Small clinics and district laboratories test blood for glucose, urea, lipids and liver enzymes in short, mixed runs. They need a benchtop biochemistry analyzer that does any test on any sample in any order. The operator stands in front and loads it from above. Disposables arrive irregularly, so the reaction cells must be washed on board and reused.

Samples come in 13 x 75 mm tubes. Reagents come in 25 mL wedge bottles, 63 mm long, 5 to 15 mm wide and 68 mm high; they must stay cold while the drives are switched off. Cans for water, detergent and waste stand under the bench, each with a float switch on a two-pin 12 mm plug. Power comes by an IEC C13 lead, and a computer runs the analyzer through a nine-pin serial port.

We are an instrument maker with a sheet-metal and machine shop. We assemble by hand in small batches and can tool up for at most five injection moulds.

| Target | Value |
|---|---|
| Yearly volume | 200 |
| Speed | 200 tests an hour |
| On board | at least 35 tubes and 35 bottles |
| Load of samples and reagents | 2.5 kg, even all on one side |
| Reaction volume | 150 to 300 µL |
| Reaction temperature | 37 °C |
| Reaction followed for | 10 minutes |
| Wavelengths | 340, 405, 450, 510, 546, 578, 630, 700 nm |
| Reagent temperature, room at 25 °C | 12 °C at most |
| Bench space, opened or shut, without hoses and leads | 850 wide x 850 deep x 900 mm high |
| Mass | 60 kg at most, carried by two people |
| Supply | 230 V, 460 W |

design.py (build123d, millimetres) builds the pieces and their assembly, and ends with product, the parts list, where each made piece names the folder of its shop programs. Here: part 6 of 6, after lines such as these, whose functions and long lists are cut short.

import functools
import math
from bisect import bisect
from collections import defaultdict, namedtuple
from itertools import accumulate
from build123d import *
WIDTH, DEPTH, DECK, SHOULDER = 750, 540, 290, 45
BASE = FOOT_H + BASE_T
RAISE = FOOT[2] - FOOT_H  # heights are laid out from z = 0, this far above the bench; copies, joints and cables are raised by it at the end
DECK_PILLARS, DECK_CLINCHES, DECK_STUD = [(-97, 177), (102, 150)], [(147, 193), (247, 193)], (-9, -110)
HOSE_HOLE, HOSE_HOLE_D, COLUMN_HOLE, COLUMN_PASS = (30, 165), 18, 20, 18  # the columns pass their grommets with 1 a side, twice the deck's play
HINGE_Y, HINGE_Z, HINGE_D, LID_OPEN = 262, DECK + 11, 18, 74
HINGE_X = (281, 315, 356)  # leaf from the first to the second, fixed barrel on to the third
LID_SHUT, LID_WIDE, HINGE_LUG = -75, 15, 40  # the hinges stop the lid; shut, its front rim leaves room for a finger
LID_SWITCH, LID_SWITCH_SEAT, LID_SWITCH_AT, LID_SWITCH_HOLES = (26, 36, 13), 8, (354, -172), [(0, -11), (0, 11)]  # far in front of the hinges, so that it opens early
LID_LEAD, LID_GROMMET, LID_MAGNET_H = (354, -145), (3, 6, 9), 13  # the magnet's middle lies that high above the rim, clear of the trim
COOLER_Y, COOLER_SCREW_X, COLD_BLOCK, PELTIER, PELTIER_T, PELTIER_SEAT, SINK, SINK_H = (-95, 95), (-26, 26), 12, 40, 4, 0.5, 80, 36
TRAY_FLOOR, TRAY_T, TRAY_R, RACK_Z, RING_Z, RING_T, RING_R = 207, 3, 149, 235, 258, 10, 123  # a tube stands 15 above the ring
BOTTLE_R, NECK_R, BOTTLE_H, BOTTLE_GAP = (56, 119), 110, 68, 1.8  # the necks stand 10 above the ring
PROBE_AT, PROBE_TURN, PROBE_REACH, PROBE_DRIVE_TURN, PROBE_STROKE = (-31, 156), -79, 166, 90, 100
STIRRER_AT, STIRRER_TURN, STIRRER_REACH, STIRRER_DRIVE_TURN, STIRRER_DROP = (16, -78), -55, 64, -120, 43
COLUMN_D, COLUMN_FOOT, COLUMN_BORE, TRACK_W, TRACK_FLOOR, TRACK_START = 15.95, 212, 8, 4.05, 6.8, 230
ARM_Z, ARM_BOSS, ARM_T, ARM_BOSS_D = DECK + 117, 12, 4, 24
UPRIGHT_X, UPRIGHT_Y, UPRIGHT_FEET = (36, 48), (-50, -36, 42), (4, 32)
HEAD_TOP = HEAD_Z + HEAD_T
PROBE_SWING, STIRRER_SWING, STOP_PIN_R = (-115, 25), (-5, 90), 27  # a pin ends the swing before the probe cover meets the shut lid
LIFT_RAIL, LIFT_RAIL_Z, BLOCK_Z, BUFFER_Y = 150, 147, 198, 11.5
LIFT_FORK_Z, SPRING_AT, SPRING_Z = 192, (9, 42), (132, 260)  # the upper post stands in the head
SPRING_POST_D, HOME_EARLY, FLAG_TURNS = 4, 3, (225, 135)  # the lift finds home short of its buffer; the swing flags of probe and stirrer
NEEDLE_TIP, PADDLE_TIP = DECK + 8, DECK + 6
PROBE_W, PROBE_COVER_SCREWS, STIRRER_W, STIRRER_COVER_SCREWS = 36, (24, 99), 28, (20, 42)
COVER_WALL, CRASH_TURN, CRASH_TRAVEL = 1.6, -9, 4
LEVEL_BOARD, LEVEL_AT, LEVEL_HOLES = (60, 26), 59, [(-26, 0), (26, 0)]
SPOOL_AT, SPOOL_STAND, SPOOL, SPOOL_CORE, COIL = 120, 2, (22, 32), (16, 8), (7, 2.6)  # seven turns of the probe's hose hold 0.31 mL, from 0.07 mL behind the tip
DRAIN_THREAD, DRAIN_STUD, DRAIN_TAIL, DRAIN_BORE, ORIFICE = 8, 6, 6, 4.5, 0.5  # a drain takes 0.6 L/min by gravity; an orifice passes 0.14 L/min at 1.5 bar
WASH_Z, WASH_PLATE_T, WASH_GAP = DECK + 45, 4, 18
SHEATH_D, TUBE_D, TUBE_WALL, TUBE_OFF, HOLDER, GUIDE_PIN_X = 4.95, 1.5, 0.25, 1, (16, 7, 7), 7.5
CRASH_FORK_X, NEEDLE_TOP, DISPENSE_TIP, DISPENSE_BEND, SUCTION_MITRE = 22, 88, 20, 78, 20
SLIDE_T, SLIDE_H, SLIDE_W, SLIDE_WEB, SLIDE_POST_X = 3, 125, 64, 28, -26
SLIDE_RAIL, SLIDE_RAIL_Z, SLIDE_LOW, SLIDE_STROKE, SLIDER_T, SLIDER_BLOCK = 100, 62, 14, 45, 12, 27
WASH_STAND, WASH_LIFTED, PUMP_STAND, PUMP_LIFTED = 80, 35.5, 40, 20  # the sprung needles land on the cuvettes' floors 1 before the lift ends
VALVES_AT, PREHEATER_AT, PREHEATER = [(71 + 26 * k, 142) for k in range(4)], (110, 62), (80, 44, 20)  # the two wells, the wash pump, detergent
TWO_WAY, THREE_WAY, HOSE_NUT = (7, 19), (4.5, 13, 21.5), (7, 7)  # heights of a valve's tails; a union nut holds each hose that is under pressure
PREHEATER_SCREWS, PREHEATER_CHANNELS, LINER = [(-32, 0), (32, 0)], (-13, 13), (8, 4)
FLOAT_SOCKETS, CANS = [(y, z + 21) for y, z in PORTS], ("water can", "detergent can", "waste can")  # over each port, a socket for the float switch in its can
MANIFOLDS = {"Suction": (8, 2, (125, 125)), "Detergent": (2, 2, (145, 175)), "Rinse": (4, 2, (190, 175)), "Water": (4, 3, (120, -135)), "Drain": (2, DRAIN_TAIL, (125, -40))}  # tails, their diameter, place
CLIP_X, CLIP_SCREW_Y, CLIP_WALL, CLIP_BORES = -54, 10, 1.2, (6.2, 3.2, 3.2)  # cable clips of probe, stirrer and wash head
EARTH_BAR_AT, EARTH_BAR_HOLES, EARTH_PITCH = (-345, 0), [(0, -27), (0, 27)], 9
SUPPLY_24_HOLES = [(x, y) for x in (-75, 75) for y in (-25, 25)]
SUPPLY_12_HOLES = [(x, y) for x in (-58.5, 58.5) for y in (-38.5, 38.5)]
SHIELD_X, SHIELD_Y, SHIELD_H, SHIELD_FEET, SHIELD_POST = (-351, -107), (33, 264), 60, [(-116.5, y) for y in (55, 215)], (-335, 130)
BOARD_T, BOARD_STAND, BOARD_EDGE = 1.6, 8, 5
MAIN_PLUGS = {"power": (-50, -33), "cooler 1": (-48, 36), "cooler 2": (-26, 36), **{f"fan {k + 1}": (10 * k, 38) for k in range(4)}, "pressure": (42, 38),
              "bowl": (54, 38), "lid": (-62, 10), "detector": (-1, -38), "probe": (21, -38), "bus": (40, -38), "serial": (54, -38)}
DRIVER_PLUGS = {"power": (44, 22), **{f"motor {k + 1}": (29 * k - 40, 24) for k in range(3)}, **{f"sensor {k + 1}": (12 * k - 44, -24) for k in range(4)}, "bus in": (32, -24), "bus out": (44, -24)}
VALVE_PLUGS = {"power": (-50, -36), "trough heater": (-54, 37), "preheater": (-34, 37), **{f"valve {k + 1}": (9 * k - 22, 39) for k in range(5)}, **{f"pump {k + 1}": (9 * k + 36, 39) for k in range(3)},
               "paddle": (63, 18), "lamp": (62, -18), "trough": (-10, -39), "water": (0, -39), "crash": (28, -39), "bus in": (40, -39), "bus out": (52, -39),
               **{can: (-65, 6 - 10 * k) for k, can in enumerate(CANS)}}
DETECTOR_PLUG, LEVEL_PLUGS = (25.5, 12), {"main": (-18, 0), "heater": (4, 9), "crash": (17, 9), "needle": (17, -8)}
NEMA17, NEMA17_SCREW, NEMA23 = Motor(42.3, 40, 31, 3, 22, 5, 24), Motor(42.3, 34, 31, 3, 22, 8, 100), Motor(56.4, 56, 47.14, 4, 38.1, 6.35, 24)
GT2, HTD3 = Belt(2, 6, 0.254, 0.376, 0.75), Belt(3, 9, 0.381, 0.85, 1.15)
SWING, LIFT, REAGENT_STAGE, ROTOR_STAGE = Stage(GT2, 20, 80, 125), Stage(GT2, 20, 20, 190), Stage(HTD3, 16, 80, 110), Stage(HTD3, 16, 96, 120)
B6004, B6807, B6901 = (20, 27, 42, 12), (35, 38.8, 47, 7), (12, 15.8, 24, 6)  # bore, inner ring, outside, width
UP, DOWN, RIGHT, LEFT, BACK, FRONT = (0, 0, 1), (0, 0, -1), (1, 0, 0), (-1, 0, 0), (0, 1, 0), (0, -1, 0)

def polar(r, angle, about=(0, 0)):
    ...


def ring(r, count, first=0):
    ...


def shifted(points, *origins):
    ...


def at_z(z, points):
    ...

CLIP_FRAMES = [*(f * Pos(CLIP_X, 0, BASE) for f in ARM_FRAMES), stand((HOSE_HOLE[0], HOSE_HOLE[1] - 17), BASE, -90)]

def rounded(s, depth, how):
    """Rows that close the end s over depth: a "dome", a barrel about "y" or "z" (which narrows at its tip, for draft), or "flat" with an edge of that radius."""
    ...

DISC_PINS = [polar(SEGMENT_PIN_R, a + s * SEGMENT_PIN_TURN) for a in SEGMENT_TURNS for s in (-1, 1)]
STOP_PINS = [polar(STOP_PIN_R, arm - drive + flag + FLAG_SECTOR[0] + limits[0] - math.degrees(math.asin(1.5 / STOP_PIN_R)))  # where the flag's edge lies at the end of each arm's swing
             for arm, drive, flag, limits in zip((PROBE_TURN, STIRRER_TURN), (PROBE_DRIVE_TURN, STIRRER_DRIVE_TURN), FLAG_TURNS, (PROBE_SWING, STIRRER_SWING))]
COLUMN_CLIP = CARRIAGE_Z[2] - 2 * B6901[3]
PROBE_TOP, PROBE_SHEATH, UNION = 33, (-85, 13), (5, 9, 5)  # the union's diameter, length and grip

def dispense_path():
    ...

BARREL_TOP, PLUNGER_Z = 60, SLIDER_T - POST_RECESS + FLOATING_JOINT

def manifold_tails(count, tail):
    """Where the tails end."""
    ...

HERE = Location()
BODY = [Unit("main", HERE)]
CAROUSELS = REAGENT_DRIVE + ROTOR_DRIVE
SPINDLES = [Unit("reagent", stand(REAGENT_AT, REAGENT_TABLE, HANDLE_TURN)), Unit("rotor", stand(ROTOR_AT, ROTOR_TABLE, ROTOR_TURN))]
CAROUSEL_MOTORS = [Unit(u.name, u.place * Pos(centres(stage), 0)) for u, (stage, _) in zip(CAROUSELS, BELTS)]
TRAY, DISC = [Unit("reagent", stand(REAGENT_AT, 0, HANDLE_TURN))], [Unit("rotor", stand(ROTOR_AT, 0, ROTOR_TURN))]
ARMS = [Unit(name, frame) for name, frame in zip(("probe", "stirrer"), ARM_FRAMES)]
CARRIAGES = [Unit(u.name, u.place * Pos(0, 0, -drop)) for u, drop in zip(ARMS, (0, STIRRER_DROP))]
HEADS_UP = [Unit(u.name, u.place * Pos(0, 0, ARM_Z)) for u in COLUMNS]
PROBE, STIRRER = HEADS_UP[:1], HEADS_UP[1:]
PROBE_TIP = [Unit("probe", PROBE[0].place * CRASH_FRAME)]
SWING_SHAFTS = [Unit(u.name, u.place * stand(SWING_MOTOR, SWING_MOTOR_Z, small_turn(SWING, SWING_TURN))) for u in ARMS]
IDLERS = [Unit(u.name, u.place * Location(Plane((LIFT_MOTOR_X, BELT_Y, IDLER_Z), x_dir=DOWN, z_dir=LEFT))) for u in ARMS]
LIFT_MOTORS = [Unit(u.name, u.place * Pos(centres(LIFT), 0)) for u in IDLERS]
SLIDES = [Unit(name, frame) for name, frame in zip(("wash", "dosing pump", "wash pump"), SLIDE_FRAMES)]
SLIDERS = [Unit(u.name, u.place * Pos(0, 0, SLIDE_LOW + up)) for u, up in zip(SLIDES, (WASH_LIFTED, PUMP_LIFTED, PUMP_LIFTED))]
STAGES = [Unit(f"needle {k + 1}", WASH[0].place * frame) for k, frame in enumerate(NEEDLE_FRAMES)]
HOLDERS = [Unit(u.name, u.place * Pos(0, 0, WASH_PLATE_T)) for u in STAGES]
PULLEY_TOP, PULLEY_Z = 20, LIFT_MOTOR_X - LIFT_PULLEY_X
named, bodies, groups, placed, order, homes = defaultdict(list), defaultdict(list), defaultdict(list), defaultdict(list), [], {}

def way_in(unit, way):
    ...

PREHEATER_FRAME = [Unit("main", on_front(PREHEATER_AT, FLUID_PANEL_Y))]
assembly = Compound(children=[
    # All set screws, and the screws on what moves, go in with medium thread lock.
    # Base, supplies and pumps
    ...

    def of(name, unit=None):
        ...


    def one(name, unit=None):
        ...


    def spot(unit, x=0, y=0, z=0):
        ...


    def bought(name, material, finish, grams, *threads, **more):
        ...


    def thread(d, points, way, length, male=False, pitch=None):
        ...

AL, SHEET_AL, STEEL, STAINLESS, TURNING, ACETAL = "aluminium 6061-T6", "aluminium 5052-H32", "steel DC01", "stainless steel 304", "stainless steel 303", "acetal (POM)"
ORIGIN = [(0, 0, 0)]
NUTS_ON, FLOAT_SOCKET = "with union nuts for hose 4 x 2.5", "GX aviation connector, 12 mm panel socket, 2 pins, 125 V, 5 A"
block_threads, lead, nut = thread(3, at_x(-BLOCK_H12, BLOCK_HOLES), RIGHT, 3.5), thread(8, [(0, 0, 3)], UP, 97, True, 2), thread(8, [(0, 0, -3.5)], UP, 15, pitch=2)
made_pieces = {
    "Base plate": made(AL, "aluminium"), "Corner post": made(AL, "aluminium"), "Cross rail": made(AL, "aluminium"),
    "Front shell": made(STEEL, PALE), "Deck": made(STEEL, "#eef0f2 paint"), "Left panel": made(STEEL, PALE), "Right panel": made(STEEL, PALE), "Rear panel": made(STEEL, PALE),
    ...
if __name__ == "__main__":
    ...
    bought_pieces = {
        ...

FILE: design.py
        "Drain nut": bought("panel nut M12 x 1", "PP", "white plastic", 0.6, thread(12, ORIGIN, UP, 4, pitch=1)),
        "Bulkhead union": bought("bulkhead hose union M8, for hose 4 x 2.5", "PP", "white plastic", 1.2, thread(8, ORIGIN, DOWN, 10, True, 1)),
        "Bulkhead nut": bought("panel nut M8 x 1", "PP", "white plastic", 0.4, thread(8, ORIGIN, UP, 4, pitch=1)),
        "Float socket": bought(FLOAT_SOCKET, "zinc", "nickel", 6, thread(12, ORIGIN, UP, 9.5, True, 1)), "Socket nut": bought("panel nut M12 x 1, 14 across flats", "brass", "nickel", 1, thread(12, ORIGIN, UP, 2, pitch=1)),
        "Reagent bottle": bought("wedge reagent bottle 25 mL, supplied with the reagents", "HDPE", "#f2f2ee plastic", 7, prop=True),
        "Power supply 24 V": bought("enclosed power supply 24 V 350 W, 14.6 A, 215 x 115 x 30", "aluminium", "aluminium", 760, thread(4, at_z(0, SUPPLY_24_HOLES), UP, 5)),
        "Power supply 12 V": bought("enclosed power supply 12 V 150 W, 12.5 A, 159 x 97 x 30", "aluminium", "aluminium", 480, thread(3, at_z(0, SUPPLY_12_HOLES), UP, 5)),
        "Mains inlet": bought("IEC appliance inlet with two-pole switch and fuse T 4 A, C14, 10 A, screwed", "PA6 V0", "black plastic", 32),
        "Analyzer switch": bought("snap-in mains rocker switch, 250 V 6 A, for a 19.2 x 13 opening", "PA6 V0", "black plastic", 5),
        "Serial socket": bought("D-sub socket DE-9 for a panel, solder cups", "steel", "steel", 7), "Earth tag": bought("ring terminal M4 for the earth wire", "copper", "tin", 1),
        "Earth tab": bought("weld-on earth tab 6.3 x 0.8", STEEL, "steel", 1.1), "Earth bar": bought("earth bar with five tabs 6.3 x 0.8, for two M4", "brass", "tin", 12),
        "Fan": bought("axial fan 80 x 80 x 25, 12 V 2.2 W, 64 m3/h", "PBT", "black plastic", 85),
        "Peltier module": bought("Peltier cooler module 40 x 40, 12 V 50 W", "ceramic", "white plastic", 24),
        "Foil heater": bought("self-adhesive silicone foil heater 24 V 60 W", "silicone", "#c8502a rubber", 35),
        "Cartridge heater": bought("cartridge heater 6 x 30, 24 V 50 W", STAINLESS, "stainless steel", 5),
        "Reagent heater": bought("cartridge heater 6 x 20, 12 V 10 W, with thermistor and thermal fuse", STAINLESS, "stainless steel", 3.5),
        "Thermal cut-out": bought("snap-disc thermal cut-out 60 C with flange for two M3, normally closed, 10 A", "bakelite", "black plastic", 5),
        "Sink cut-out": bought("snap-disc thermal cut-out 70 C with flange for two M3, normally closed, 10 A", "bakelite", "black plastic", 5),
        "Thermistor": bought("screw-in NTC thermistor sensor 10 k, M4", STAINLESS, "stainless steel", 2, thread(4, ORIGIN, DOWN, 4, True)),
        "Home sensor": bought("slotted optical home switch, 3 mm gap, 5 V, with leads", "PC", "black plastic", 2),
        "Crash sensor": bought("slotted optical switch, 3 mm gap, 5 V, with leads", "PC", "black plastic", 2),
        "Halogen lamp": bought("halogen photometer lamp 12 V 20 W, prefocused in its holder", "ceramic", "steel", 22),
        "Lamp lens": bought("singlet lens 12 mm, plano-convex, f 20 mm, quartz", "glass", "clear", 0.9), "Diffuser": bought("ground quartz diffuser 12 x 2", "glass", "clear", 0.5),
        "Filter": bought("interference filter 6 x 3, set of 340, 405, 450, 510, 546, 578, 630, 700 nm", "glass", "clear", 0.2)}

    joints, couples, drives, stops, springs = [], [], [], [], []

    def joint(name, kind, on, moves, at, axis=UP, limits=None, **more):
        joints.append({"name": name, "type": kind, "on": on, "moves": moves, "at": at, "axis": list(axis), **({"range": limits} if limits else {}), **more})

    def drive(name, by, rated, peak, speed):
        drives.append({"joint": name, "by": by, "rated": rated, "peak": peak, "speed": speed, "brake": False})

    def stop(name, at, a, b):
        stops.append({"joint": name, "at": at, "between": [a, b]})

    for unit, motor, name, rated, peak, speed in zip(CAROUSELS, CAROUSEL_MOTORS, ("reagent carousel", "reaction rotor"), (2, 2.4), (3, 3.6), (180, 120)):
        u = unit.name
        joint(name, "hinge", "frame", f"{u} spindle", spot(unit, z=-27))
        joint(f"{u} motor", "hinge", "frame", f"{u} motor", spot(motor, z=-14))
        couples.append({"follows": f"{u} motor", "drive": name, "between": [one("Carousel motor pulley", u), one(f"{u.title()} pulley")], "belt": one(f"{u.title()} belt")})
        drive(name, [one("Carousel motor", u), one("Carousel motor shaft", u)], rated, peak, speed)
    for k, (limits, stroke, turn_speed, lift_speed) in enumerate(((PROBE_SWING, PROBE_STROKE, 180, 250), (STIRRER_SWING, PROBE_STROKE - STIRRER_DROP, 120, 150))):
        u, sideways = ARMS[k].name, way_in(ARMS[k], LEFT)
        motors, shafts, pulleys = (of(name, u) for name in ("Arm motor", "Arm motor shaft", "Arm motor pulley"))
        joint(f"{u} lift", "slide", "frame", f"{u} carriage", spot(CARRIAGES[k], UPRIGHT_X[0] - 6, 0, BLOCK_Z), limits=[-stroke, 0])
        joint(f"{u} swing", "hinge", f"{u} carriage", f"{u} arm", spot(CARRIAGES[k], z=COLUMN_CLIP + B6901[3]), limits=list(limits))
        joint(f"{u} nut", "hinge", "frame", f"{u} nut", spot(ARMS[k], z=HEAD_TOP - B6807[3]))
        joint(f"{u} swing motor", "hinge", "frame", f"{u} swing motor", spot(SWING_SHAFTS[k], z=-8))
        joint(f"{u} lift motor", "hinge", "frame", f"{u} lift motor", spot(LIFT_MOTORS[k], z=-8), sideways)
        joint(f"{u} idler", "hinge", "frame", f"{u} idler", spot(IDLERS[k], z=PULLEY_Z + 11.5), sideways)
        couples += [{"follows": f"{u} nut", "drive": f"{u} swing", "ratio": 1, "between": [one("Spline nut", u), one("Column", u)]},
                    {"follows": f"{u} swing motor", "drive": f"{u} nut", "between": [pulleys[1], one("Swing pulley", u)], "belt": one("Swing belt", u)},
                    {"follows": f"{u} lift motor", "drive": f"{u} lift", "ratio": -360 / (LIFT.small * GT2.pitch), "between": [pulleys[0], one("Belt clamp", u)]},
                    {"follows": f"{u} idler", "drive": f"{u} lift motor", "between": [one("Idler pulley", u), pulleys[0]], "belt": one("Lift belt", u)}]
        drive(f"{u} lift", [motors[0], shafts[0]], 20, 26, lift_speed)
        drive(f"{u} swing", [motors[1], shafts[1]], 0.5, 0.65, turn_speed)
        for at, buffer in zip((-stroke, 0), of("Buffer", u)):
            stop(f"{u} lift", at, one("Lift rail block", u), buffer)
        stop(f"{u} swing", limits[0], one("Swing flag", u), one("Stop pin", u))
        springs.append({"copy": one(f"{u.title()} spring"), "from": ["frame", spot(ARMS[k], *SPRING_AT, SPRING_Z[1] - SPRING_POST_D / 2)], "to": [f"{u} carriage", spot(CARRIAGES[k], *SPRING_AT, SPRING_Z[0] + SPRING_POST_D / 2)]})
    for k, (name, kind, motor, pitch, up, rated, speed) in enumerate((("wash lift", "Lift", "Wash lift motor", 8, WASH_LIFTED, 40, 80), ("dosing pump", "Pump", "Pump motor", 2, PUMP_LIFTED, 90, 24), ("wash pump", "Pump", "Pump motor", 2, PUMP_LIFTED, 90, 16))):
        u = SLIDES[k].name
        joint(name, "slide", "frame", f"{u} slider", spot(SLIDERS[k], SLIDE_WEB - 6, 0, SLIDER_BLOCK), limits=[-up, SLIDE_STROKE - up])
        joint(f"{u} screw", "hinge", "frame", f"{u} screw", spot(SLIDES[k], z=-8))
        couples.append({"follows": f"{u} screw", "drive": name, "ratio": -360 / pitch, "between": [one(f"{kind} lead screw", u), one(f"{kind} lead nut", u)], "unit": True})
        drive(name, [one(motor, u), one(f"{kind} lead screw", u)], rated, 1.5 * rated, speed)
        for at, buffer in zip((-up, SLIDE_STROKE - up), of("Buffer", u)):
            stop(name, at, one("Slide rail block", u), buffer)
    joint("paddle", "hinge", "stirrer arm", "paddle", spot(STIRRER[0], STIRRER_REACH, 0, ARM_T + 8))
    drive("paddle", [one("Paddle motor"), one("Paddle motor shaft")], 0.002, 0.004, 12000)
    sprung = [(unit, unit.name, "wash slider", one("Lower wash plate"), one("Needle holder", unit.name), one("Upper wash plate")) for unit in HOLDERS]
    for unit, tip, on, floor, stem, roof in sprung + [(PROBE_TIP[0], "probe tip", "probe arm", one("Probe arm"), one("Probe holder"), one("Probe guide"))]:
        joint(tip, "slide", on, tip, spot(unit, z=-2), limits=[0, CRASH_TRAVEL])
        stop(tip, 0, one("Needle holder", unit.name), floor)
        stop(tip, CRASH_TRAVEL, stem, roof)
        springs.append({"copy": one("Needle spring", unit.name), "from": [on, spot(unit, z=WASH_GAP)], "to": [tip, spot(unit, z=HOLDER[2])]})
    joint("lid", "hinge", "frame", "lid", spot(BODY[0], HINGE_X[1], HINGE_Y, HINGE_Z), LEFT, [LID_SHUT, LID_WIDE], holds_by=[one("Right hinge barrel"), one("Right hinge leaf")])
    for at in (LID_SHUT, LID_WIDE):
        stop("lid", at, one("Right hinge leaf"), one("Right hinge barrel"))

    def joined(how, name, host):
        """Each copy with the host of its own unit, or with the only one."""
        return [[copy, (of(host, owner) or of(host))[0], how] for copy, owner in named[name]]

    PREHEATER_BARBS = [one("Hose barb"), one("Restrictor barb"), *of("Hose barb")[1:]]  # water and detergent out, then in
    joins = [*joined("glue", "Badge", "Front shell"), *joined("glue", "Right hinge block", "Lid"), *joined("glue", "Left hinge block", "Lid"), *joined("glue", "Lid trim", "Lid"), *joined("glue", "Lid magnet", "Lid"),
             *joined("glue", "Diffuser", "Detector block"), *joined("glue", "Lamp lens", "Lamp house"), *joined("glue", "Filter", "Filter plate"), *joined("glue", "Foil heater", "Trough"),
             *joined("glue", "Bowl collar", "Cold bowl"), *joined("glue", "Foam floor", "Cold bowl"), *joined("glue", "Foam jacket", "Cold bowl"), *joined("glue", "Foam jacket", "Bowl collar"),
             *joined("glue", "Drip collar", "Cold bowl"), *joined("glue", "Drain boss", "Cold bowl"), *joined("glue", "Sensor boss", "Cold bowl"), *joined("glue", "Cartridge heater", "Preheater block"),
             *joined("glue", "Probe guide", "Probe arm"), *joined("glue", "Probe sheath", "Probe holder"), *[[one("Wiper"), needle, "glue"] for needle in of("Suction needle", STAGES[-1].name)],
             *[[barb, host, "glue"] for barb, host in zip(of("Drain barb") + of("Restrictor barb")[1:], of("Trough") + of("Drain boss") + 2 * of("Rinse well"))],
             *[[barb, liner, "glue"] for barb, liner in zip(PREHEATER_BARBS, 2 * of("Preheater liner"))], *joined("glue", "Preheater liner", "Preheater block"), *joined("glue", "Reagent heater", "Heater spool"),
             *joined("glue", "Light hood", "Detector block"), *joined("glue", "Cover pin", "Deck"), *joined("glue", "Cover foam", "Tray cover"), *joined("weld", "Shell bracket", "Front shell"),
             *[[cord, rail, "glue"] for cord, rail in zip(of("Deck seal"), of("Cross rail"))],
             *joined("glue", "Spline nut", "Nut sleeve"), *joined("glue", "Stop pin", "Arm head"), *joined("glue", "Centre pin", "Spindle"), *joined("glue", "Plate dowel", "Wash spacer"),  # retaining compound
             *[[pin, host, "glue"] for pin, host in zip(of("Small dowel"), 2 * of("Slider", "wash") + len(DISC_PINS) * of("Reaction disc"))],
             *[[union, host, "crimp"] for union, host in zip(of("Tube union"), of("Dosing barrel") + of("Probe needle"))],  # its ferrule is swaged on the tube
             *[[tab, one(cover), "weld"] for tab, cover in zip(of("Earth tab"), ("Front shell", "Left panel", "Right panel", "Deck", "Rear panel"))],  # spot-welded before coating, and masked
             *[[needle, sheath, "glue"] for needle, sheath in zip(of("Suction needle"), of("Twin sheath") + of("Single sheath"))], *joined("glue", "Dispense needle", "Twin sheath"),
             *joined("glue", "Probe needle", "Probe sheath"),
             *[[one("Spindle bearing inner", u.name), one("Spindle", u.name), "press"] for u in SPINDLES], *[[pin, one(f"{owner.title()} hub"), "press"] for pin, owner in named["Drive pin"]],
             *joined("press", "Clinch standoff", "Board plate"),
             *[[bush, one(f"{owner.title()} arm"), "press"] for bush, owner in named["Cable bush"]], *joined("press", "Foot bush", "Column"),
             *[[nut, host, "press"] for nut, host in zip(of("Clinch nut"), len(SHIELD_FEET) * of("Supply shield") + len(DECK_CLINCHES) * of("Board plate") + of("Shell bracket"))],
             *[[pin, one("Probe arm" if owner == "probe" else "Lower wash plate"), "glue"] for pin, owner in named["Guide pin"]],
             *joined("snap", "Analyzer switch", "Left panel"), *joined("rests", "Tray cover", "Deck"), *joined("rests", "Rotor cap", "Reaction disc"), *joined("rests", "Tray boss", "Reagent hub"), *joined("rests", "Reagent bottle", "Tray floor")]

    # Cables and hoses. An end is a list of stations (body, point, direction) that leads away from a terminal.
    def rounded(points, d):
        """Stations along a line of corners, each bent at just over three diameters."""
        points = [Vector(p) for p in points]
        ways = [(b - a).normalized() for a, b in zip(points, points[1:])]
        bends = [(p, a, b, (3 * d + 0.5) * math.tan(math.radians(a.get_angle(b) / 2))) for p, a, b in zip(points[1:], ways, ways[1:])]
        return [(points[0], ways[0]), *(s for p, a, b, t in bends for s in ((p - a * t, a), (p + b * t, b))), (points[-1], ways[-1])]

    def station(body, place, point, way):
        return body, (place * Pos(point)).position, (place * Pos(way)).position - place.position

    def port(copy, point, way=UP):
        return [station(*homes[copy], point, way)]

    def along(body, place, d, *points):
        return [station(body, place, *s) for s in rounded(points, d)]

    def cable(d, finish, stations):
        stations = [s for before, s, after in zip([None, *stations], stations, [*stations[1:], None]) if not (before and after) or min((s[1] - before[1]).length, (s[1] - stations[-1][1]).length) > 1.2]
        return {"d": d, "finish": finish, "through": [[body, [round(v, 2) for v in p + (0, 0, RAISE)], [round(v, 4) for v in way]] for body, p, way in stations]}

    def lead(d, finish, a, b, out, *corners):
        """From end a to end b, tied along the frame: straight out of each end by the first and the last number, and round the corners between."""
        (_, p, u), (_, q, v) = a[-1], b[-1]
        middle = [("frame", *s) for s in rounded([p, p + u * out, *corners[:-1], q + v * corners[-1], q], d)[1:-1]]
        return cable(d, finish, a + middle + [(body, point, -way) for body, point, way in b[::-1]])

    def twin(d, *run):
        """A red and a black wire side by side along one lead."""
        stations = lead(d, DARK, *run)["through"]
        return [{"d": d / 2, "finish": finish, "through": [[body, [round(v + s * d, 2) for v in p], way] for body, p, way in stations]} for finish, s in ((RED, 0.18), (DARK, -0.18))]

    def plug(board, name, pin=0):
        """pin: 1 or 2 for a single wire in a two-pole plug."""
        x, y = {"Main": MAIN_PLUGS, "Valve": VALVE_PLUGS, "Driver": DRIVER_PLUGS}[board.split()[0]][name]
        pitch = 2.5 if name == "paddle" else 5.08 if name == "power" and board in (MAIN, VALVES) else 3.96
        return port(board, (x + (pin - 1.5) * pitch * (pin > 0), y, BOARD_T + 7))

    def terminal(volts, k, side=0):
        """From k = 1: live, neutral, earth, two minus, two plus."""
        return port(one(f"Power supply {volts} V"), ({24: 215, 12: 159}[volts] / 2 - 9 + 1.3 * side, 9.5 * (k - 4), 20))

    def socket(copy, motor):
        return port(copy, (0, -motor.side / 2 - 5, 4.5 - motor.length), FRONT)

    def fork(unit, k, side):
        return port(of("Home sensor", unit)[k], (3.15 * side, 3.7, 5), (side, 0, 0))

    def barb(k):
        """From k = 1: the preheater's four, then the inlets of the two wells."""
        return port((PREHEATER_BARBS + of("Restrictor barb")[1:])[k - 1], (0, 0, 14))

    def drain(k):
        """From k = 1: trough, cold bowl, the two wells."""
        return port(f"Drain barb-{k}", (0, 0, 18))

    def bulkhead(k):
        return port((of("Bulkhead union") + of("Drain union"))[k - 1], (0, 0, -22), DOWN)

    def union(k):
        return port(f"Tube union-{k}", (0, 0, UNION[1] - UNION[2]))

    def gauge(side):
        return port(one("Pressure sensor"), (20 * side, 0, 10), (side, 0, 0))

    def valve(k, tail):
        """From k = 1: dosing, the two wells, wash pump, detergent. Tail 0 is the inlet."""
        return port(SOLENOIDS[0], (0, 16, 9), BACK) if k == 1 else port(SOLENOIDS[k - 1], (0, -22, (THREE_WAY if k == 4 else TWO_WAY)[tail]), FRONT)

    def coil(k):
        return port(SOLENOIDS[0], (0, -32, 9), FRONT) if k == 1 else port(SOLENOIDS[k - 1], (0, 26, 10), BACK)

    def inlet(x, y):
        return port("Mains inlet-1", (x, y, -32), DOWN)

    def cooler(k, pole):
        """pole: -1 is the red lead, 1 the black one. Seen from its leads with red on the right, a module has its cold face up."""
        return port(f"Peltier module-{k}", (17 * pole, PELTIER / 2, 1.7), BACK)

    def pump(k, outlet):
        return port(PUMPS[k - 1], (44, 16 * outlet - 8, 32), RIGHT)

    def manifold(name, tail=0):
        copy, tails = one(f"{name} manifold"), manifold_tails(*MANIFOLDS[name][:2])
        return port(copy, tails[tail - 1]) if tail else port(copy, (0, -16, 8), FRONT)

    def down_column(k, d, y, *points):
        """Along an arm under its cover, down the hollow column, and in a bow that takes up the stroke to its clip on the base plate."""
        u = ARMS[k].name
        return [*along(f"{u} arm", HEADS_UP[k].place, d, *points, (0, y, points[-1][2]), (0, y, COLUMN_FOOT - ARM_Z - 3)),
                station(f"{u} carriage", CARRIAGES[k].place, (-22, 2 * y, COLUMN_FOOT - 58), DOWN), *(station("frame", CLIP_FRAMES[k], (x, y, CLIP_BORES[k] / 2 + CLIP_WALL), LEFT) for x in (6, -6))]

    def wash_hose(tip, slot, tail, level):
        """From a needle in an arch to its place in the grommet, down, and across to its manifold."""
        (_, start, way), (_, end, _), (x, y) = tip[0], tail[0], slot
        across = Vector(x - start.X, y - start.Y)
        rise = 37 if way.Z > 0.99 else 21
        arch = [("wash slider", start + across * 0.56 + (0, 0, rise), across.normalized()), ("frame", Vector(x, y, DECK + 50), Vector(DOWN))]
        return cable(2.5, HOSE, tip + arch + along("frame", HERE, 2.5, (x, y, DECK + 3), (x, y, level), (end.X, end.Y, level), end))

    MAIN, VALVES, DRIVER, PUMPS = one("Main board"), one("Valve board"), of("Driver board"), of("Liquid pump") + of("Vacuum pump")
    SOLENOIDS = [one("Dosing valve"), *of("Solenoid valve")[:2], one("Three-way valve"), of("Solenoid valve")[2]]
    HOSE, RED, DARK, GREY, BROWN, BLUE, EARTH = "#e2ebf0 plastic", "red plastic", "black plastic", "grey plastic", "#6b3f1d plastic", "blue plastic", "#8fb524 plastic"
    SLOTS = shifted(ring(5.8, 6) + ring(5, 6, 30) + ring(2.9, 6), HOSE_HOLE)
    SUCKS = [port(copy, (0, 0, NEEDLE_TOP)) for copy in of("Suction needle")]
    SQUIRTS = [port(copy, dispense_path() @ 1, dispense_path() % 1) for copy in of("Dispense needle")]
    TAILS = [manifold(name, k + 1) for name in ("Suction", "Detergent", "Rinse") for k in range(MANIFOLDS[name][0])]
    LEVEL = {name: (LEVEL_AT + x, y, ARM_T + 12 + BOARD_T) for name, (x, y) in LEVEL_PLUGS.items()}
    COIL_R, COIL_Z, COIL_STEPS = SPOOL_CORE[0] / 2 + 1.1, ARM_T + SPOOL_STAND + SPOOL_CORE[1] + 2, 8 * COIL[0]
    COIL_TOP = COIL_Z + COIL[0] * COIL[1]
    PROBE_HOSE = [*along("probe arm", PROBE[0].place, 2, (PROBE_REACH, 0, PROBE_TOP + UNION[1] - UNION[2]), (PROBE_REACH, 0, 46), (132, COIL_R, COIL_TOP), (SPOOL_AT, COIL_R, COIL_TOP)),
                  *(station("probe arm", PROBE[0].place, (*polar(COIL_R, 90 + 45 * k, (SPOOL_AT, 0)), COIL_TOP - COIL[1] * k / 8), (*polar(1, 180 + 45 * k), 0)) for k in range(1, COIL_STEPS)),
                  *down_column(0, 2, 1.8, (SPOOL_AT, COIL_R, COIL_Z), (106, COIL_R, COIL_Z), (86, COIL_R, 31), (22, 8, 31))]
    PROBE_SIGNAL = down_column(0, 3, -1.4, LEVEL["main"], (*LEVEL["main"][:2], 29), (24, -9, 29))
    PADDLE_WIRES = [down_column(1, 1, s, (STIRRER_REACH + 5 * s, 0, ARM_T + 25), (STIRRER_REACH + 5 * s, 0, 35), (53, 5 * s, 33), (42, 6 * s, 28), (20, 6 * s, 26)) for s in (-1, 1)]
    CRASH_LEAD = [port(copy, (3.15, 0, 1.5), RIGHT)[0] for copy in of("Crash sensor")]
    WASH_CRASH = [*along("wash slider", HERE, 2, CRASH_LEAD[0][1], CRASH_LEAD[0][1] + CRASH_LEAD[0][2] * 12, (HOSE_HOLE[0], 135, WASH_Z + 6)),
                  *along("frame", HERE, 2, (*HOSE_HOLE, DECK + 10), *((HOSE_HOLE[0], HOSE_HOLE[1] - y, BASE + CLIP_BORES[2] / 2 + CLIP_WALL) for y in (0, 23)))]

    # The hoses 4 x 2.5 are of polyurethane, for 10 bar; the dosing line is stiff FEP tube 2 x 1.
    # Rails:  230 V 2 A from the inlet, behind its two-pole switch and fuse; the analyzer switch cuts the 24 V supply, so that all drives and the lamp stop while the reagents stay cold.
    #         24 V 14.6 A: valve board 5 A (trough heater or preheater, never both, 2.5, pumps 0.9, valves 0.5, lamp 1, paddle 0.1) and three driver boards 4.4 A (nine steppers with their drivers' loss): 9.4 A.
    #         12 V 12.5 A: main board 10 A (coolers 8.3, reagent heater 0.8, fans 0.7, logic).  12 V 3 A: the lamp's own regulator on the valve board.  5 V 0.5 A: a regulator on each of these boards.
    # Driver 1 (1.3 A a phase): wash lift, dosing pump, wash pump, and their home sensors.
    # Driver 2 (2 A, 1.7 A): reagent carousel with home and index sensors; probe lift and swing with their home sensors.
    # Driver 3 (2 A, 1.7 A): reaction rotor with home and index sensors; stirrer lift and swing with their home sensors.
    #           Each driver board has a 4 A fuse and a relay at its inlet; the valve board has a relay before the paddle.
    # Lid switch: 12 V from the main board runs through it and along the bus, and holds in these four relays while the lid is shut.
    # Valve board: five valves, two liquid pumps, the vacuum pump, the paddle and two heaters on MOSFETs behind fuses, each heater through its cut-out; the lamp; two thermistors; the wash head's crash sensor;
    #              the float switches of water, detergent and waste can: an open one, or a pulled plug, stops the run.
    # Main board: two coolers, each through the cut-out on its heat sink, and the reagent heater on MOSFETs, and four fans, each behind its own fuse; the bowl's thermistor; detector board; level board with the probe's crash sensor and heater;
    #             the dosing line's pressure sensor, which stops the pump at a clot; RS-232; master of the RS-485 bus.
    cables = [
        *(wash_hose(tip, slot, tail, BASE + 34 + 2.6 * k) for k, (tip, slot, tail) in enumerate(zip(SUCKS + SQUIRTS, SLOTS, TAILS))),
        cable(1.5, GREY, along("probe arm", PROBE[0].place, 1.5, (PROBE[0].place.inverse() * Pos(CRASH_LEAD[1][1])).position, (134.5, 1.2, ARM_T + 1.5), (134, -12.5, 23), (92, -12.5, 23), (*LEVEL["crash"][:2], 25), LEVEL["crash"])),
        cable(1, RED, along("probe arm", PROBE[0].place, 1, (PROBE_REACH - TUBE_D / 2, 0, PROBE_TOP - UNION[2] - 1.5), (134, -12, 29), (92, -12, 29), (*LEVEL["needle"][:2], 29), LEVEL["needle"])),
        # The reagent heater's two leads, and its thermistor's pair
        *(cable(1.2, finish, along("probe arm", PROBE[0].place, 1.2, (SPOOL_AT + dx, 0, ARM_T + SPOOL_STAND + SPOOL[1] + 1), (SPOOL_AT + dx, 0, 47 + dx), (PROBE_COVER_SCREWS[1], 7, 43 + dx), (76, 2, 37 + dx),
                                   (LEVEL["heater"][0] - pin, 4, 28 + dx), (LEVEL["heater"][0] - pin, *LEVEL["heater"][1:]))) for finish, dx, pin in ((RED, 1.7, 3), (DARK, 0, 1), (GREY, -1.7, -2))),
        # Mains
        lead(2.2, BROWN, inlet(-7, -15.5), terminal(12, 1, -1), 12, (-308, 226, 61), (-308, 66, 61), 18),
        lead(2.2, BROWN, terminal(12, 1, 1), port("Analyzer switch-1", (-4, 0, -20), DOWN), 19, (-346, 66, 62), (-346, -161, 62), 9),
        lead(2.2, BROWN, port("Analyzer switch-1", (4, 0, -20), DOWN), terminal(24, 1), 9, (-346, -169, 59), (-369, -169, 59), (-369, 176, 59), 16),
        lead(2.2, BLUE, inlet(7, -15.5), terminal(12, 2, -1), 63, (-312, 175, 75), (-312, 75, 75), 32),
        lead(2.2, BLUE, terminal(12, 2, 1), terminal(24, 2), 9, (-114, 75, 51), (-114, 186, 51), 9),
        lead(2.2, EARTH, inlet(0, -13.5), along(*homes["Earth tag-1"], 2.2, (17, 0, 2.25), (27, 0, 2.25), (27, 0, 12)), 129, (-352, 109, 68), (-352, 87, 68), 33),
        lead(2.2, EARTH, inlet(0, -11.5), terminal(12, 3), 153, 25),
        lead(2.2, EARTH, inlet(0, -9.5), terminal(24, 3), 43, 25),
        # Each coated cover has its own earth wire, which is unplugged to take it off
        lead(2.2, EARTH, port("Earth tab-1", (0, 0, 10)), port("Earth bar-1", (0, -2 * EARTH_PITCH, 10)), 87, (-345, -171, 60), 27),
        lead(2.2, EARTH, port("Earth tab-2", (0, 0, 10)), port("Earth bar-1", (0, EARTH_PITCH, 10)), 18, 66),
        lead(2.2, EARTH, port("Earth tab-3", (0, 0, 10)), port("Earth bar-1", (0, -EARTH_PITCH, 10)), 18, (345, 207, 99), (345, 207, 81), (-78, 207, 81), (-78, 207, 108), (-78, 186, 108), (-345, 186, 108), 75),
        lead(2.2, EARTH, port("Earth tab-4", (0, 0, 10)), port("Earth bar-1", (0, 0, 10)), 11, (-369, 180, 267), (-369, 180, 102), (-345, 180, 102), 69),
        lead(2.2, EARTH, port("Earth tab-5", (0, 0, 10)), port("Earth bar-1", (0, 2 * EARTH_PITCH, 10)), 85, (-345, 174, 105), 73),
        # Supplies to boards, and the bus
        lead(2.5, RED, terminal(12, 6), plug(MAIN, "power", 1), 26, (-134, 257, 69), (-90, 257, 69), (-90, 257, 185), 30),
        lead(2.5, DARK, terminal(12, 5), plug(MAIN, "power", 2), 26, (-132, 251, 69), (-96, 251, 69), (-96, 251, 185), 24),
        lead(2.2, RED, terminal(24, 6, -1), plug(VALVES, "power", 1), 9, (-138, 242, 52), (321, 242, 52), 15),
        lead(2.2, DARK, terminal(24, 4, -1), plug(VALVES, "power", 2), 16, (-138, 242, 59), (315, 242, 59), 15),
        lead(2.2, RED, terminal(24, 6, 1), plug(DRIVER[0], "power", 1), 12, (-135, 245, 55), (80, 245, 55), 18),
        lead(2.2, DARK, terminal(24, 4, 1), plug(DRIVER[0], "power", 2), 19, (-135, 242, 62), (76, 242, 62), 15),
        lead(2.2, RED, terminal(24, 7, -1), plug(DRIVER[1], "power", 1), 19, (-138, 260, 62), (-84, 260, 62), (-84, 260, 187), 33),
        lead(2.2, DARK, terminal(24, 5, -1), plug(DRIVER[1], "power", 2), 22, (-138, 254, 65), (-78, 254, 65), (-78, 254, 187), 27),
        lead(2.2, RED, terminal(24, 7, 1), plug(DRIVER[2], "power", 1), 14, (-135, 264, 57), (-48, 264, 57), (-48, 264, 258), 37),
        lead(2.2, DARK, terminal(24, 5, 1), plug(DRIVER[2], "power", 2), 22, (-135, 248, 65), (76, 248, 65), 21),
        lead(2.5, GREY, plug(MAIN, "bus"), plug(DRIVER[2], "bus out"), 10, (78, 237, 180), 10),
        lead(2.5, GREY, plug(DRIVER[2], "bus in"), plug(DRIVER[1], "bus in"), 10, 10),
        lead(2.5, GREY, plug(DRIVER[1], "bus out"), plug(DRIVER[0], "bus in"), 10, (123, 237, 141), (123, 237, 72), 10),
        lead(2.5, GREY, plug(DRIVER[0], "bus out"), plug(VALVES, "bus in"), 37, (78, 264, 114), (228, 264, 114), 37),
        lead(2.5, GREY, port("Serial socket-1", (0, 0, -9), DOWN), plug(MAIN, "serial"), 24, (249, 237, 150), (213, 237, 150), 10),
        # Stepper motors and their sensors
        lead(3.5, DARK, socket("Wash lift motor-1", NEMA17_SCREW), plug(DRIVER[0], "motor 1"), 14, (-9, 153, 72), (42, 153, 72), (42, 153, 120), (42, 246, 120), 19),
        lead(3.5, DARK, socket("Pump motor-1", NEMA17_SCREW), plug(DRIVER[0], "motor 2"), 82, (246, -96, 69), (246, 204, 69), (132, 204, 69), (132, 204, 42), (132, 240, 42), 13),
        lead(3.5, DARK, socket("Pump motor-2", NEMA17_SCREW), plug(DRIVER[0], "motor 3"), 65, (315, -114, 69), (240, -114, 69), (240, 198, 69), (138, 198, 69), (138, 198, 42), (138, 240, 42), (138, 240, 120), 13),
        lead(3.5, DARK, socket("Carousel motor-1", NEMA23), plug(DRIVER[1], "motor 1"), 14, (-324, -54, 93), (-144, -54, 93), (-144, -54, 129), (-144, 249, 129), (162, 249, 129), 22),
        lead(3.5, DARK, socket("Arm motor-1", NEMA17), plug(DRIVER[1], "motor 2"), 14, (-45, 264, 54), (-45, 264, 189), 37),
        lead(3.5, DARK, socket("Arm motor-3", NEMA17), plug(DRIVER[1], "motor 3"), 15, (-72, 228, 189), (-72, 258, 189), 31),
        lead(3.5, DARK, socket("Carousel motor-2", NEMA23), plug(DRIVER[2], "motor 1"), 73, (369, 243, 153), (369, 243, 258), 16),
        lead(3.5, DARK, socket("Arm motor-2", NEMA17), plug(DRIVER[2], "motor 2"), 14, (-9, -150, 27), (66, -150, 27), (66, 183, 27), (39, 183, 27), (39, 264, 27), (39, 264, 183), (132, 264, 183), 37),
        lead(3.5, DARK, socket("Arm motor-4", NEMA17), plug(DRIVER[2], "motor 3"), 35, (33, -171, 192), (78, -171, 192), (78, -171, 219), (78, 111, 219), (186, 111, 219), (186, 264, 219), (186, 264, 258), 37),
        lead(2, GREY, fork("wash", 0, 1), plug(DRIVER[0], "sensor 1"), 12, (39, 87, 111), (39, 234, 111), (165, 234, 111), 8),
        lead(2, GREY, fork("dosing pump", 0, 1), plug(DRIVER[0], "sensor 2"), 8, (186, -207, 180), (186, -36, 180), (186, -36, 141), (186, 234, 141), (186, 234, 72), 8),
        lead(2, GREY, fork("wash pump", 0, 1), plug(DRIVER[0], "sensor 3"), 13, (195, -213, 180), (195, -39, 180), (195, -39, 144), (195, 219, 144), (195, 219, 72), (195, 237, 72), 10),
        lead(2, GREY, fork("reagent", 0, -1), plug(DRIVER[1], "sensor 1"), 87, (-144, 69, 123), (-144, 246, 123), (165, 246, 123), 19),
        lead(2, GREY, fork("reagent", 1, 1), plug(DRIVER[1], "sensor 2"), 8, (-144, -51, 126), (-144, 246, 126), (135, 246, 126), (135, 246, 159), (153, 246, 159), 19),
        lead(2, GREY, fork("probe", 0, -1), plug(DRIVER[1], "sensor 3"), 74, (-81, 186, 114), (-81, 234, 114), (141, 234, 114), 8),
        lead(2, GREY, fork("probe", 1, 1), plug(DRIVER[1], "sensor 4"), 55, (-90, 186, 123), (-90, 234, 123), (129, 234, 123), 8),
        lead(2, GREY, fork("rotor", 0, -1), plug(DRIVER[2], "sensor 1"), 8, (129, 3, 174), (129, 42, 174), (129, 42, 156), (192, 42, 156), (192, 234, 156), (165, 234, 156), 8),
        lead(2, GREY, fork("rotor", 1, 1), plug(DRIVER[2], "sensor 2"), 8, (195, 42, 153), (195, 234, 153), (153, 234, 153), 8),
        lead(2, GREY, fork("stirrer", 0, -1), plug(DRIVER[2], "sensor 3"), 89, (69, -120, 57), (69, -120, 27), (69, 186, 27), (141, 186, 27), (141, 186, 45), (141, 243, 45), 16),
        lead(2, GREY, fork("stirrer", 1, 1), plug(DRIVER[2], "sensor 4"), 37, (35, -125, 211), (35, 236, 211), 9),
        # Loads and sensors of the main board
        lead(2, RED, cooler(1, -1), port("Sink cut-out-1", (0, 4, 20)), 48, 8),
        lead(2, RED, port("Sink cut-out-1", (0, -4, 20)), plug(MAIN, "cooler 1", 1), 8, (-144, -185, 162), (-144, 243, 162), (-144, 243, 276), (321, 243, 276), 15),
        lead(2, DARK, cooler(1, 1), plug(MAIN, "cooler 1", 2), 54, (-141, -191, 186), (-141, -191, 168), (-141, 240, 168), (-141, 240, 279), (315, 240, 279), 13),
        lead(2, RED, cooler(2, -1), port("Sink cut-out-2", (0, 4, 20)), 48, 8),
        lead(2, RED, port("Sink cut-out-2", (0, -4, 20)), plug(MAIN, "cooler 2", 1), 20, (-190, 153, 282), (-190, 243, 282), (296, 243, 282), 15),
        lead(2, DARK, cooler(2, 1), plug(MAIN, "cooler 2", 2), 51, (-174, 144, 285), (-174, 246, 285), (292, 246, 285), 19),
        *twin(3, port("Halogen lamp-1", (0, 0, -10), DOWN), plug(VALVES, "lamp"), 11, (175, -191, 144), (175, 171, 144), (175, 171, 57), (175, 238, 57), (206, 238, 57), 11),
        *twin(2, port("Fan-1", (-40, 0, 23), LEFT), plug(MAIN, "fan 1"), 8, (-142, -117, 141), (-142, 239, 141), (-142, 239, 273), (268, 239, 273), 12),
        *twin(2, port("Fan-2", (-40, 0, 23), LEFT), plug(MAIN, "fan 2"), 12, (-138, 243, 125), (-138, 243, 270), (258, 243, 270), 16),
        *twin(2, port("Fan-3", (0, 40, 23), BACK), plug(MAIN, "fan 3"), 36, (249, 246, 276), 20),
        *twin(2, port("Fan-4", (0, 40, 23), BACK), plug(MAIN, "fan 4"), 33, (237, 246, 273), 20),
        lead(1, RED, PADDLE_WIRES[0], plug(VALVES, "paddle", 1), 99, (95, 60, 133), (189, 60, 133), (189, 232, 133), 5),
        lead(1, DARK, PADDLE_WIRES[1], plug(VALVES, "paddle", 2), 96, (95, 57, 133), (189, 57, 133), (189, 232, 133), 5),
        *twin(2, port("Thermistor-2", (0, 0, 9)), plug(MAIN, "bowl"), 53, (-326, 30, 132), (-141, 30, 132), (-141, 240, 132), (138, 240, 132), (138, 240, 255), 13),
        lead(3, GREY, port("Detector board-1", (DETECTOR_PLUG[0] + 6, DETECTOR_PLUG[1], BOARD_T + 2.5), RIGHT), plug(MAIN, "detector"), 11, (218, -42, 228), (218, 51, 228), (192, 51, 228), (192, 238, 228), (269, 238, 228), 11),
        lead(3, GREY, PROBE_SIGNAL, plug(MAIN, "probe"), 24, (24, 72, 27), (24, 264, 27), (75, 264, 27), (75, 264, 180), 37),
        lead(2, GREY, port("Pressure sensor-1", (0, 8, 10), BACK), plug(MAIN, "pressure"), 15, (192, -194, 131), (192, 239, 131), (226, 239, 131), 12),
        lead(2, GREY, port(one("Lid switch"), (0, LID_SWITCH[1] / 2, 9), BACK), plug(MAIN, "lid"), 9, (*LID_LEAD, 228), (LID_LEAD[0], 243, 228), 16),
        # Loads and sensors of the valve board
        *twin(2, coil(1), plug(VALVES, "valve 1"), 71, (348, 237, 257), (348, 237, 154), 10),
        *twin(2, coil(2), plug(VALVES, "valve 2"), 45, (72, 117, 213), (186, 117, 213), (186, 234, 213), (282, 234, 213), 8),
        *twin(2, coil(3), plug(VALVES, "valve 3"), 15, (192, -216, 183), (192, -33, 183), (192, -33, 135), (192, 264, 135), (192, 264, 117), (273, 264, 117), 37),
        *twin(2, coil(4), plug(VALVES, "valve 4"), 17, (189, -215, 185), (189, -27, 185), (189, -27, 154), (189, 242, 154), 15),
        *twin(2, coil(5), plug(VALVES, "valve 5"), 9, (189, -216, 177), (189, -36, 177), (189, -36, 138), (189, 234, 138), (189, 234, 120), (255, 234, 120), 8),
        *twin(2, port(PUMPS[0], (-50, 0, 21), LEFT), plug(VALVES, "pump 1"), 11, (154, 239, 44), (232, 239, 44), 12),
        *twin(2, port(PUMPS[1], (-50, 0, 21), LEFT), plug(VALVES, "pump 2"), 14, (151, 165, 44), (223, 165, 44), (223, 235, 44), 8),
        *twin(2, port(PUMPS[2], (-50, 0, 21), LEFT), plug(VALVES, "pump 3"), 9, (156, 171, 45), (213, 171, 45), (213, 234, 45), 8),
        lead(1.6, RED, port("Thermal cut-out-1", (0, -4, 20)), plug(VALVES, "trough heater", 1), 12, (179, 207, 211), (348, 207, 211), (348, 207, 152), (348, 234, 152), 7),
        lead(1.6, RED, port("Thermal cut-out-1", (0, 4, 20)), port("Foil heater-1", (*polar(116, 120), -1.5), DOWN), 7, (174, 114, 216), 25),
        lead(1.6, DARK, port("Foil heater-1", (*polar(126, 120), -1.5), DOWN), plug(VALVES, "trough heater", 2), 7, (189, 123, 234), (189, 234, 234), (318, 234, 234), 7),
        lead(1.6, RED, port("Thermal cut-out-2", (0, -4, 20)), plug(VALVES, "preheater", 1), 7, (126, -252, 30), (282, -252, 30), (282, 207, 30), (282, 207, 57), (282, 234, 57), (282, 234, 152), 7),
        lead(1.6, RED, port("Thermal cut-out-2", (0, 4, 20)), port("Cartridge heater-1", (0, -1.2, 0), DOWN), 19, (126, -264, 48), (63, -264, 48), (63, -264, 63), 8),
        lead(1.6, DARK, port("Cartridge heater-1", (0, 1.2, 0), DOWN), plug(VALVES, "preheater", 2), 11, (60, -264, 60), (60, -264, 216), (75, -264, 216), (75, 111, 216), (186, 111, 216), (186, 234, 216), (303, 234, 216), 7),
        *twin(2, port("Thermistor-1", (0, 0, 9)), plug(VALVES, "trough"), 26, (189, 140, 208), (189, 235, 208), (278, 235, 208), 8),
        *twin(2, port("Thermistor-3", (0, 0, 9)), plug(VALVES, "water"), 48, (207, -219, 27), (207, -99, 27), (267, -99, 27), (267, 207, 27), (267, 207, 54), (267, 234, 54), 8),
        lead(2, GREY, WASH_CRASH, plug(VALVES, "crash"), 8, (30, 134, 54), (30, 236, 54), (240, 236, 54), 9),
        *twin(2, port("Float socket-1", (0, 0, -10), DOWN), plug(VALVES, CANS[0]), 15, (348, 235, 76), (348, 235, 121), 8),
        *twin(2, port("Float socket-2", (0, 0, -10), DOWN), plug(VALVES, CANS[1]), 12, (351, 237, 76), (351, 237, 111), 10),
        *twin(2, port("Float socket-3", (0, 0, -10), DOWN), plug(VALVES, CANS[2]), 9, (354, 240, 76), (354, 240, 101), 13),
        # Water: from the pump to the two wells, the probe and, through the preheater, the wash pump. The three-way valve opens the wash pump to the needles or to the supply, and never shuts it in.
        lead(4, HOSE, bulkhead(1), pump(1, 0), 15, (339, -39, 54), (309, -39, 54), 50),
        lead(4, HOSE, pump(1, 1), manifold("Water"), 15, (274, -62, 81), (274, -135, 81), (156, -135, 81), (156, -135, 31), (156, -168, 31), 17),
        lead(4, HOSE, manifold("Water", 1), valve(2, 0), 44, (106, -184, 90), (12, -184, 90), (12, -212, 90), 30),
        lead(4, HOSE, manifold("Water", 2), valve(3, 0), 53, (207, -135, 99), (207, -212, 99), 21),
        lead(4, HOSE, manifold("Water", 3), barb(3), 32, (124, -174, 78), (207, -174, 78), (207, -174, 49), 43),
        lead(4, HOSE, barb(1), valve(4, 0), 21, (35, -249, 49), (35, -249, 102), (84, -249, 102), 18),
        lead(4, HOSE, manifold("Water", 4), valve(1, 0), 129, (134, -231, 175), 95),
        lead(2, HOSE, union(1), gauge(-1), 15, (208, -231, 108), 21),
        lead(2, HOSE, PROBE_HOSE, gauge(1), 26, (82, 70, 27), (82, -194, 27), 63),
        lead(4, HOSE, valve(2, 1), barb(5), 15, (72, -255, 105), (72, -255, 219), (72, 36, 219), (0, 36, 219), 15),
        lead(4, HOSE, valve(3, 1), barb(6), 15, (53, -224, 105), (53, -224, 246), (53, -186, 246), 26),
        lead(4, HOSE, valve(4, 1), port("Wash barrel-1", (0, -18, BARREL_TOP - 7), FRONT), 27, (123, -258, 93), (351, -258, 93), (351, -231, 93), 18),
        lead(4, HOSE, valve(4, 2), manifold("Rinse"), 15, (216, -226, 105), (216, -183, 105), (190, -183, 105), (190, 66, 105), 93),
        # Detergent, suction and drains
        lead(4, HOSE, bulkhead(2), pump(2, 0), 38, (315, 6, 54), (282, 6, 54), 23),
        lead(4, HOSE, pump(2, 1), barb(4), 15, (273, -6, 90), (273, -165, 90), (207, -165, 90), (207, -165, 42), (207, -216, 42), 43),
        lead(4, HOSE, barb(2), valve(5, 0), 15, (42, -264, 75), (42, -264, 45), (150, -264, 45), (150, -264, 90), 30),
        lead(4, HOSE, valve(5, 1), manifold("Detergent"), 27, (204, -225, 93), (204, -225, 30), (204, -99, 30), (264, -99, 30), (264, 135, 30), 24),
        lead(4, HOSE, manifold("Suction"), pump(3, 0), 76, (126, 33, 84), (273, 33, 84), 15),
        lead(4, HOSE, pump(3, 1), bulkhead(3), 71, 23),
        lead(8, HOSE, drain(3), manifold("Drain", 1), 20, 20),
        lead(8, HOSE, drain(4), manifold("Drain", 2), 20, (100, -70, 125), 19),
        lead(8, HOSE, manifold("Drain"), bulkhead(4), 21, 24),
        lead(8, HOSE, drain(2), bulkhead(5), 40, (290, 90, 50), 11),
        lead(8, HOSE, drain(1), bulkhead(6), 11, 14),
    ]

    # One cycle: the probe fetches reagent, draws it on into the heated coil behind a gap of air and doses a cuvette, the stirrer mixes, the wash head cleans, the rotor steps on.
    show = [{"move": {"probe swing": -28.8, "reagent carousel": 129, "reaction rotor": 60}, "seconds": 1},
            {"move": {"probe lift": -84, "wash lift": -34, "wash pump": 20, "stirrer swing": 85}, "seconds": 0.8},
            {"move": {"dosing pump": -14, "stirrer lift": -36}, "seconds": 0.6},
            {"move": {"probe lift": 0, "paddle": 1440, "wash pump": -15}, "seconds": 0.8},
            {"move": {"probe swing": 20.2, "dosing pump": -20, "stirrer lift": 0, "wash lift": 0, "reagent carousel": 147}, "seconds": 0.9},
            {"move": {"probe lift": -36, "stirrer swing": 0}, "seconds": 0.5},
            {"move": {"dosing pump": 0}, "seconds": 0.9},
            {"move": {"probe lift": 0, "stirrer lift": -40}, "seconds": 0.5},
            {"move": {"probe swing": 0, "reaction rotor": 186, "stirrer lift": 0, "paddle": 2880}, "seconds": 1.1}]

    product = {
        "name": "VitaLine 200 benchtop biochemistry analyzer",
        "yearly": 200,
        "pieces": {**{name: {"folder": name.lower().replace(" ", "_"), **entry} for name, entry in made_pieces.items()}, **bought_pieces},
        "bodies": dict(bodies), "joins": joins, "joints": joints, "couples": couples, "drives": drives, "stops": stops, "springs": springs, "cables": cables, "order": order, "show": show,
        "tools": [{"on": one("Probe needle"), "at": spot(PROBE[0], PROBE_REACH, 0, NEEDLE_TIP - ARM_Z), "payload_kg": 0.001},
                  {"on": one("Paddle"), "at": spot(STIRRER[0], STIRRER_REACH, 0, PADDLE_TIP + STIRRER_DROP - ARM_Z), "payload_kg": 0.001},
                  {"on": one("Tray floor"), "at": spot(TRAY[0], BOTTLE_R[1], 0, TRAY_FLOOR + TRAY_T), "payload_kg": 2.5}],
        "spec": {"size": [WIDTH, None, None], "grams": 51000,
                 "volts": 230, "watts": 460, "hot": {one("Foil heater"): 45, one("Cartridge heater"): 55, one("Reagent heater"): 45},
                 "flows": [{"of": "water", "bar": 1.5, "bore": bore, "in": spot(PREHEATER_FRAME[0], PREHEATER[0] / 2 + 13, y, PREHEATER[2] / 2),
                            "out": spot(PREHEATER_FRAME[0], -PREHEATER[0] / 2 - 13, y, PREHEATER[2] / 2)} for y, bore in zip(PREHEATER_CHANNELS, (1.8, ORIFICE))]}}
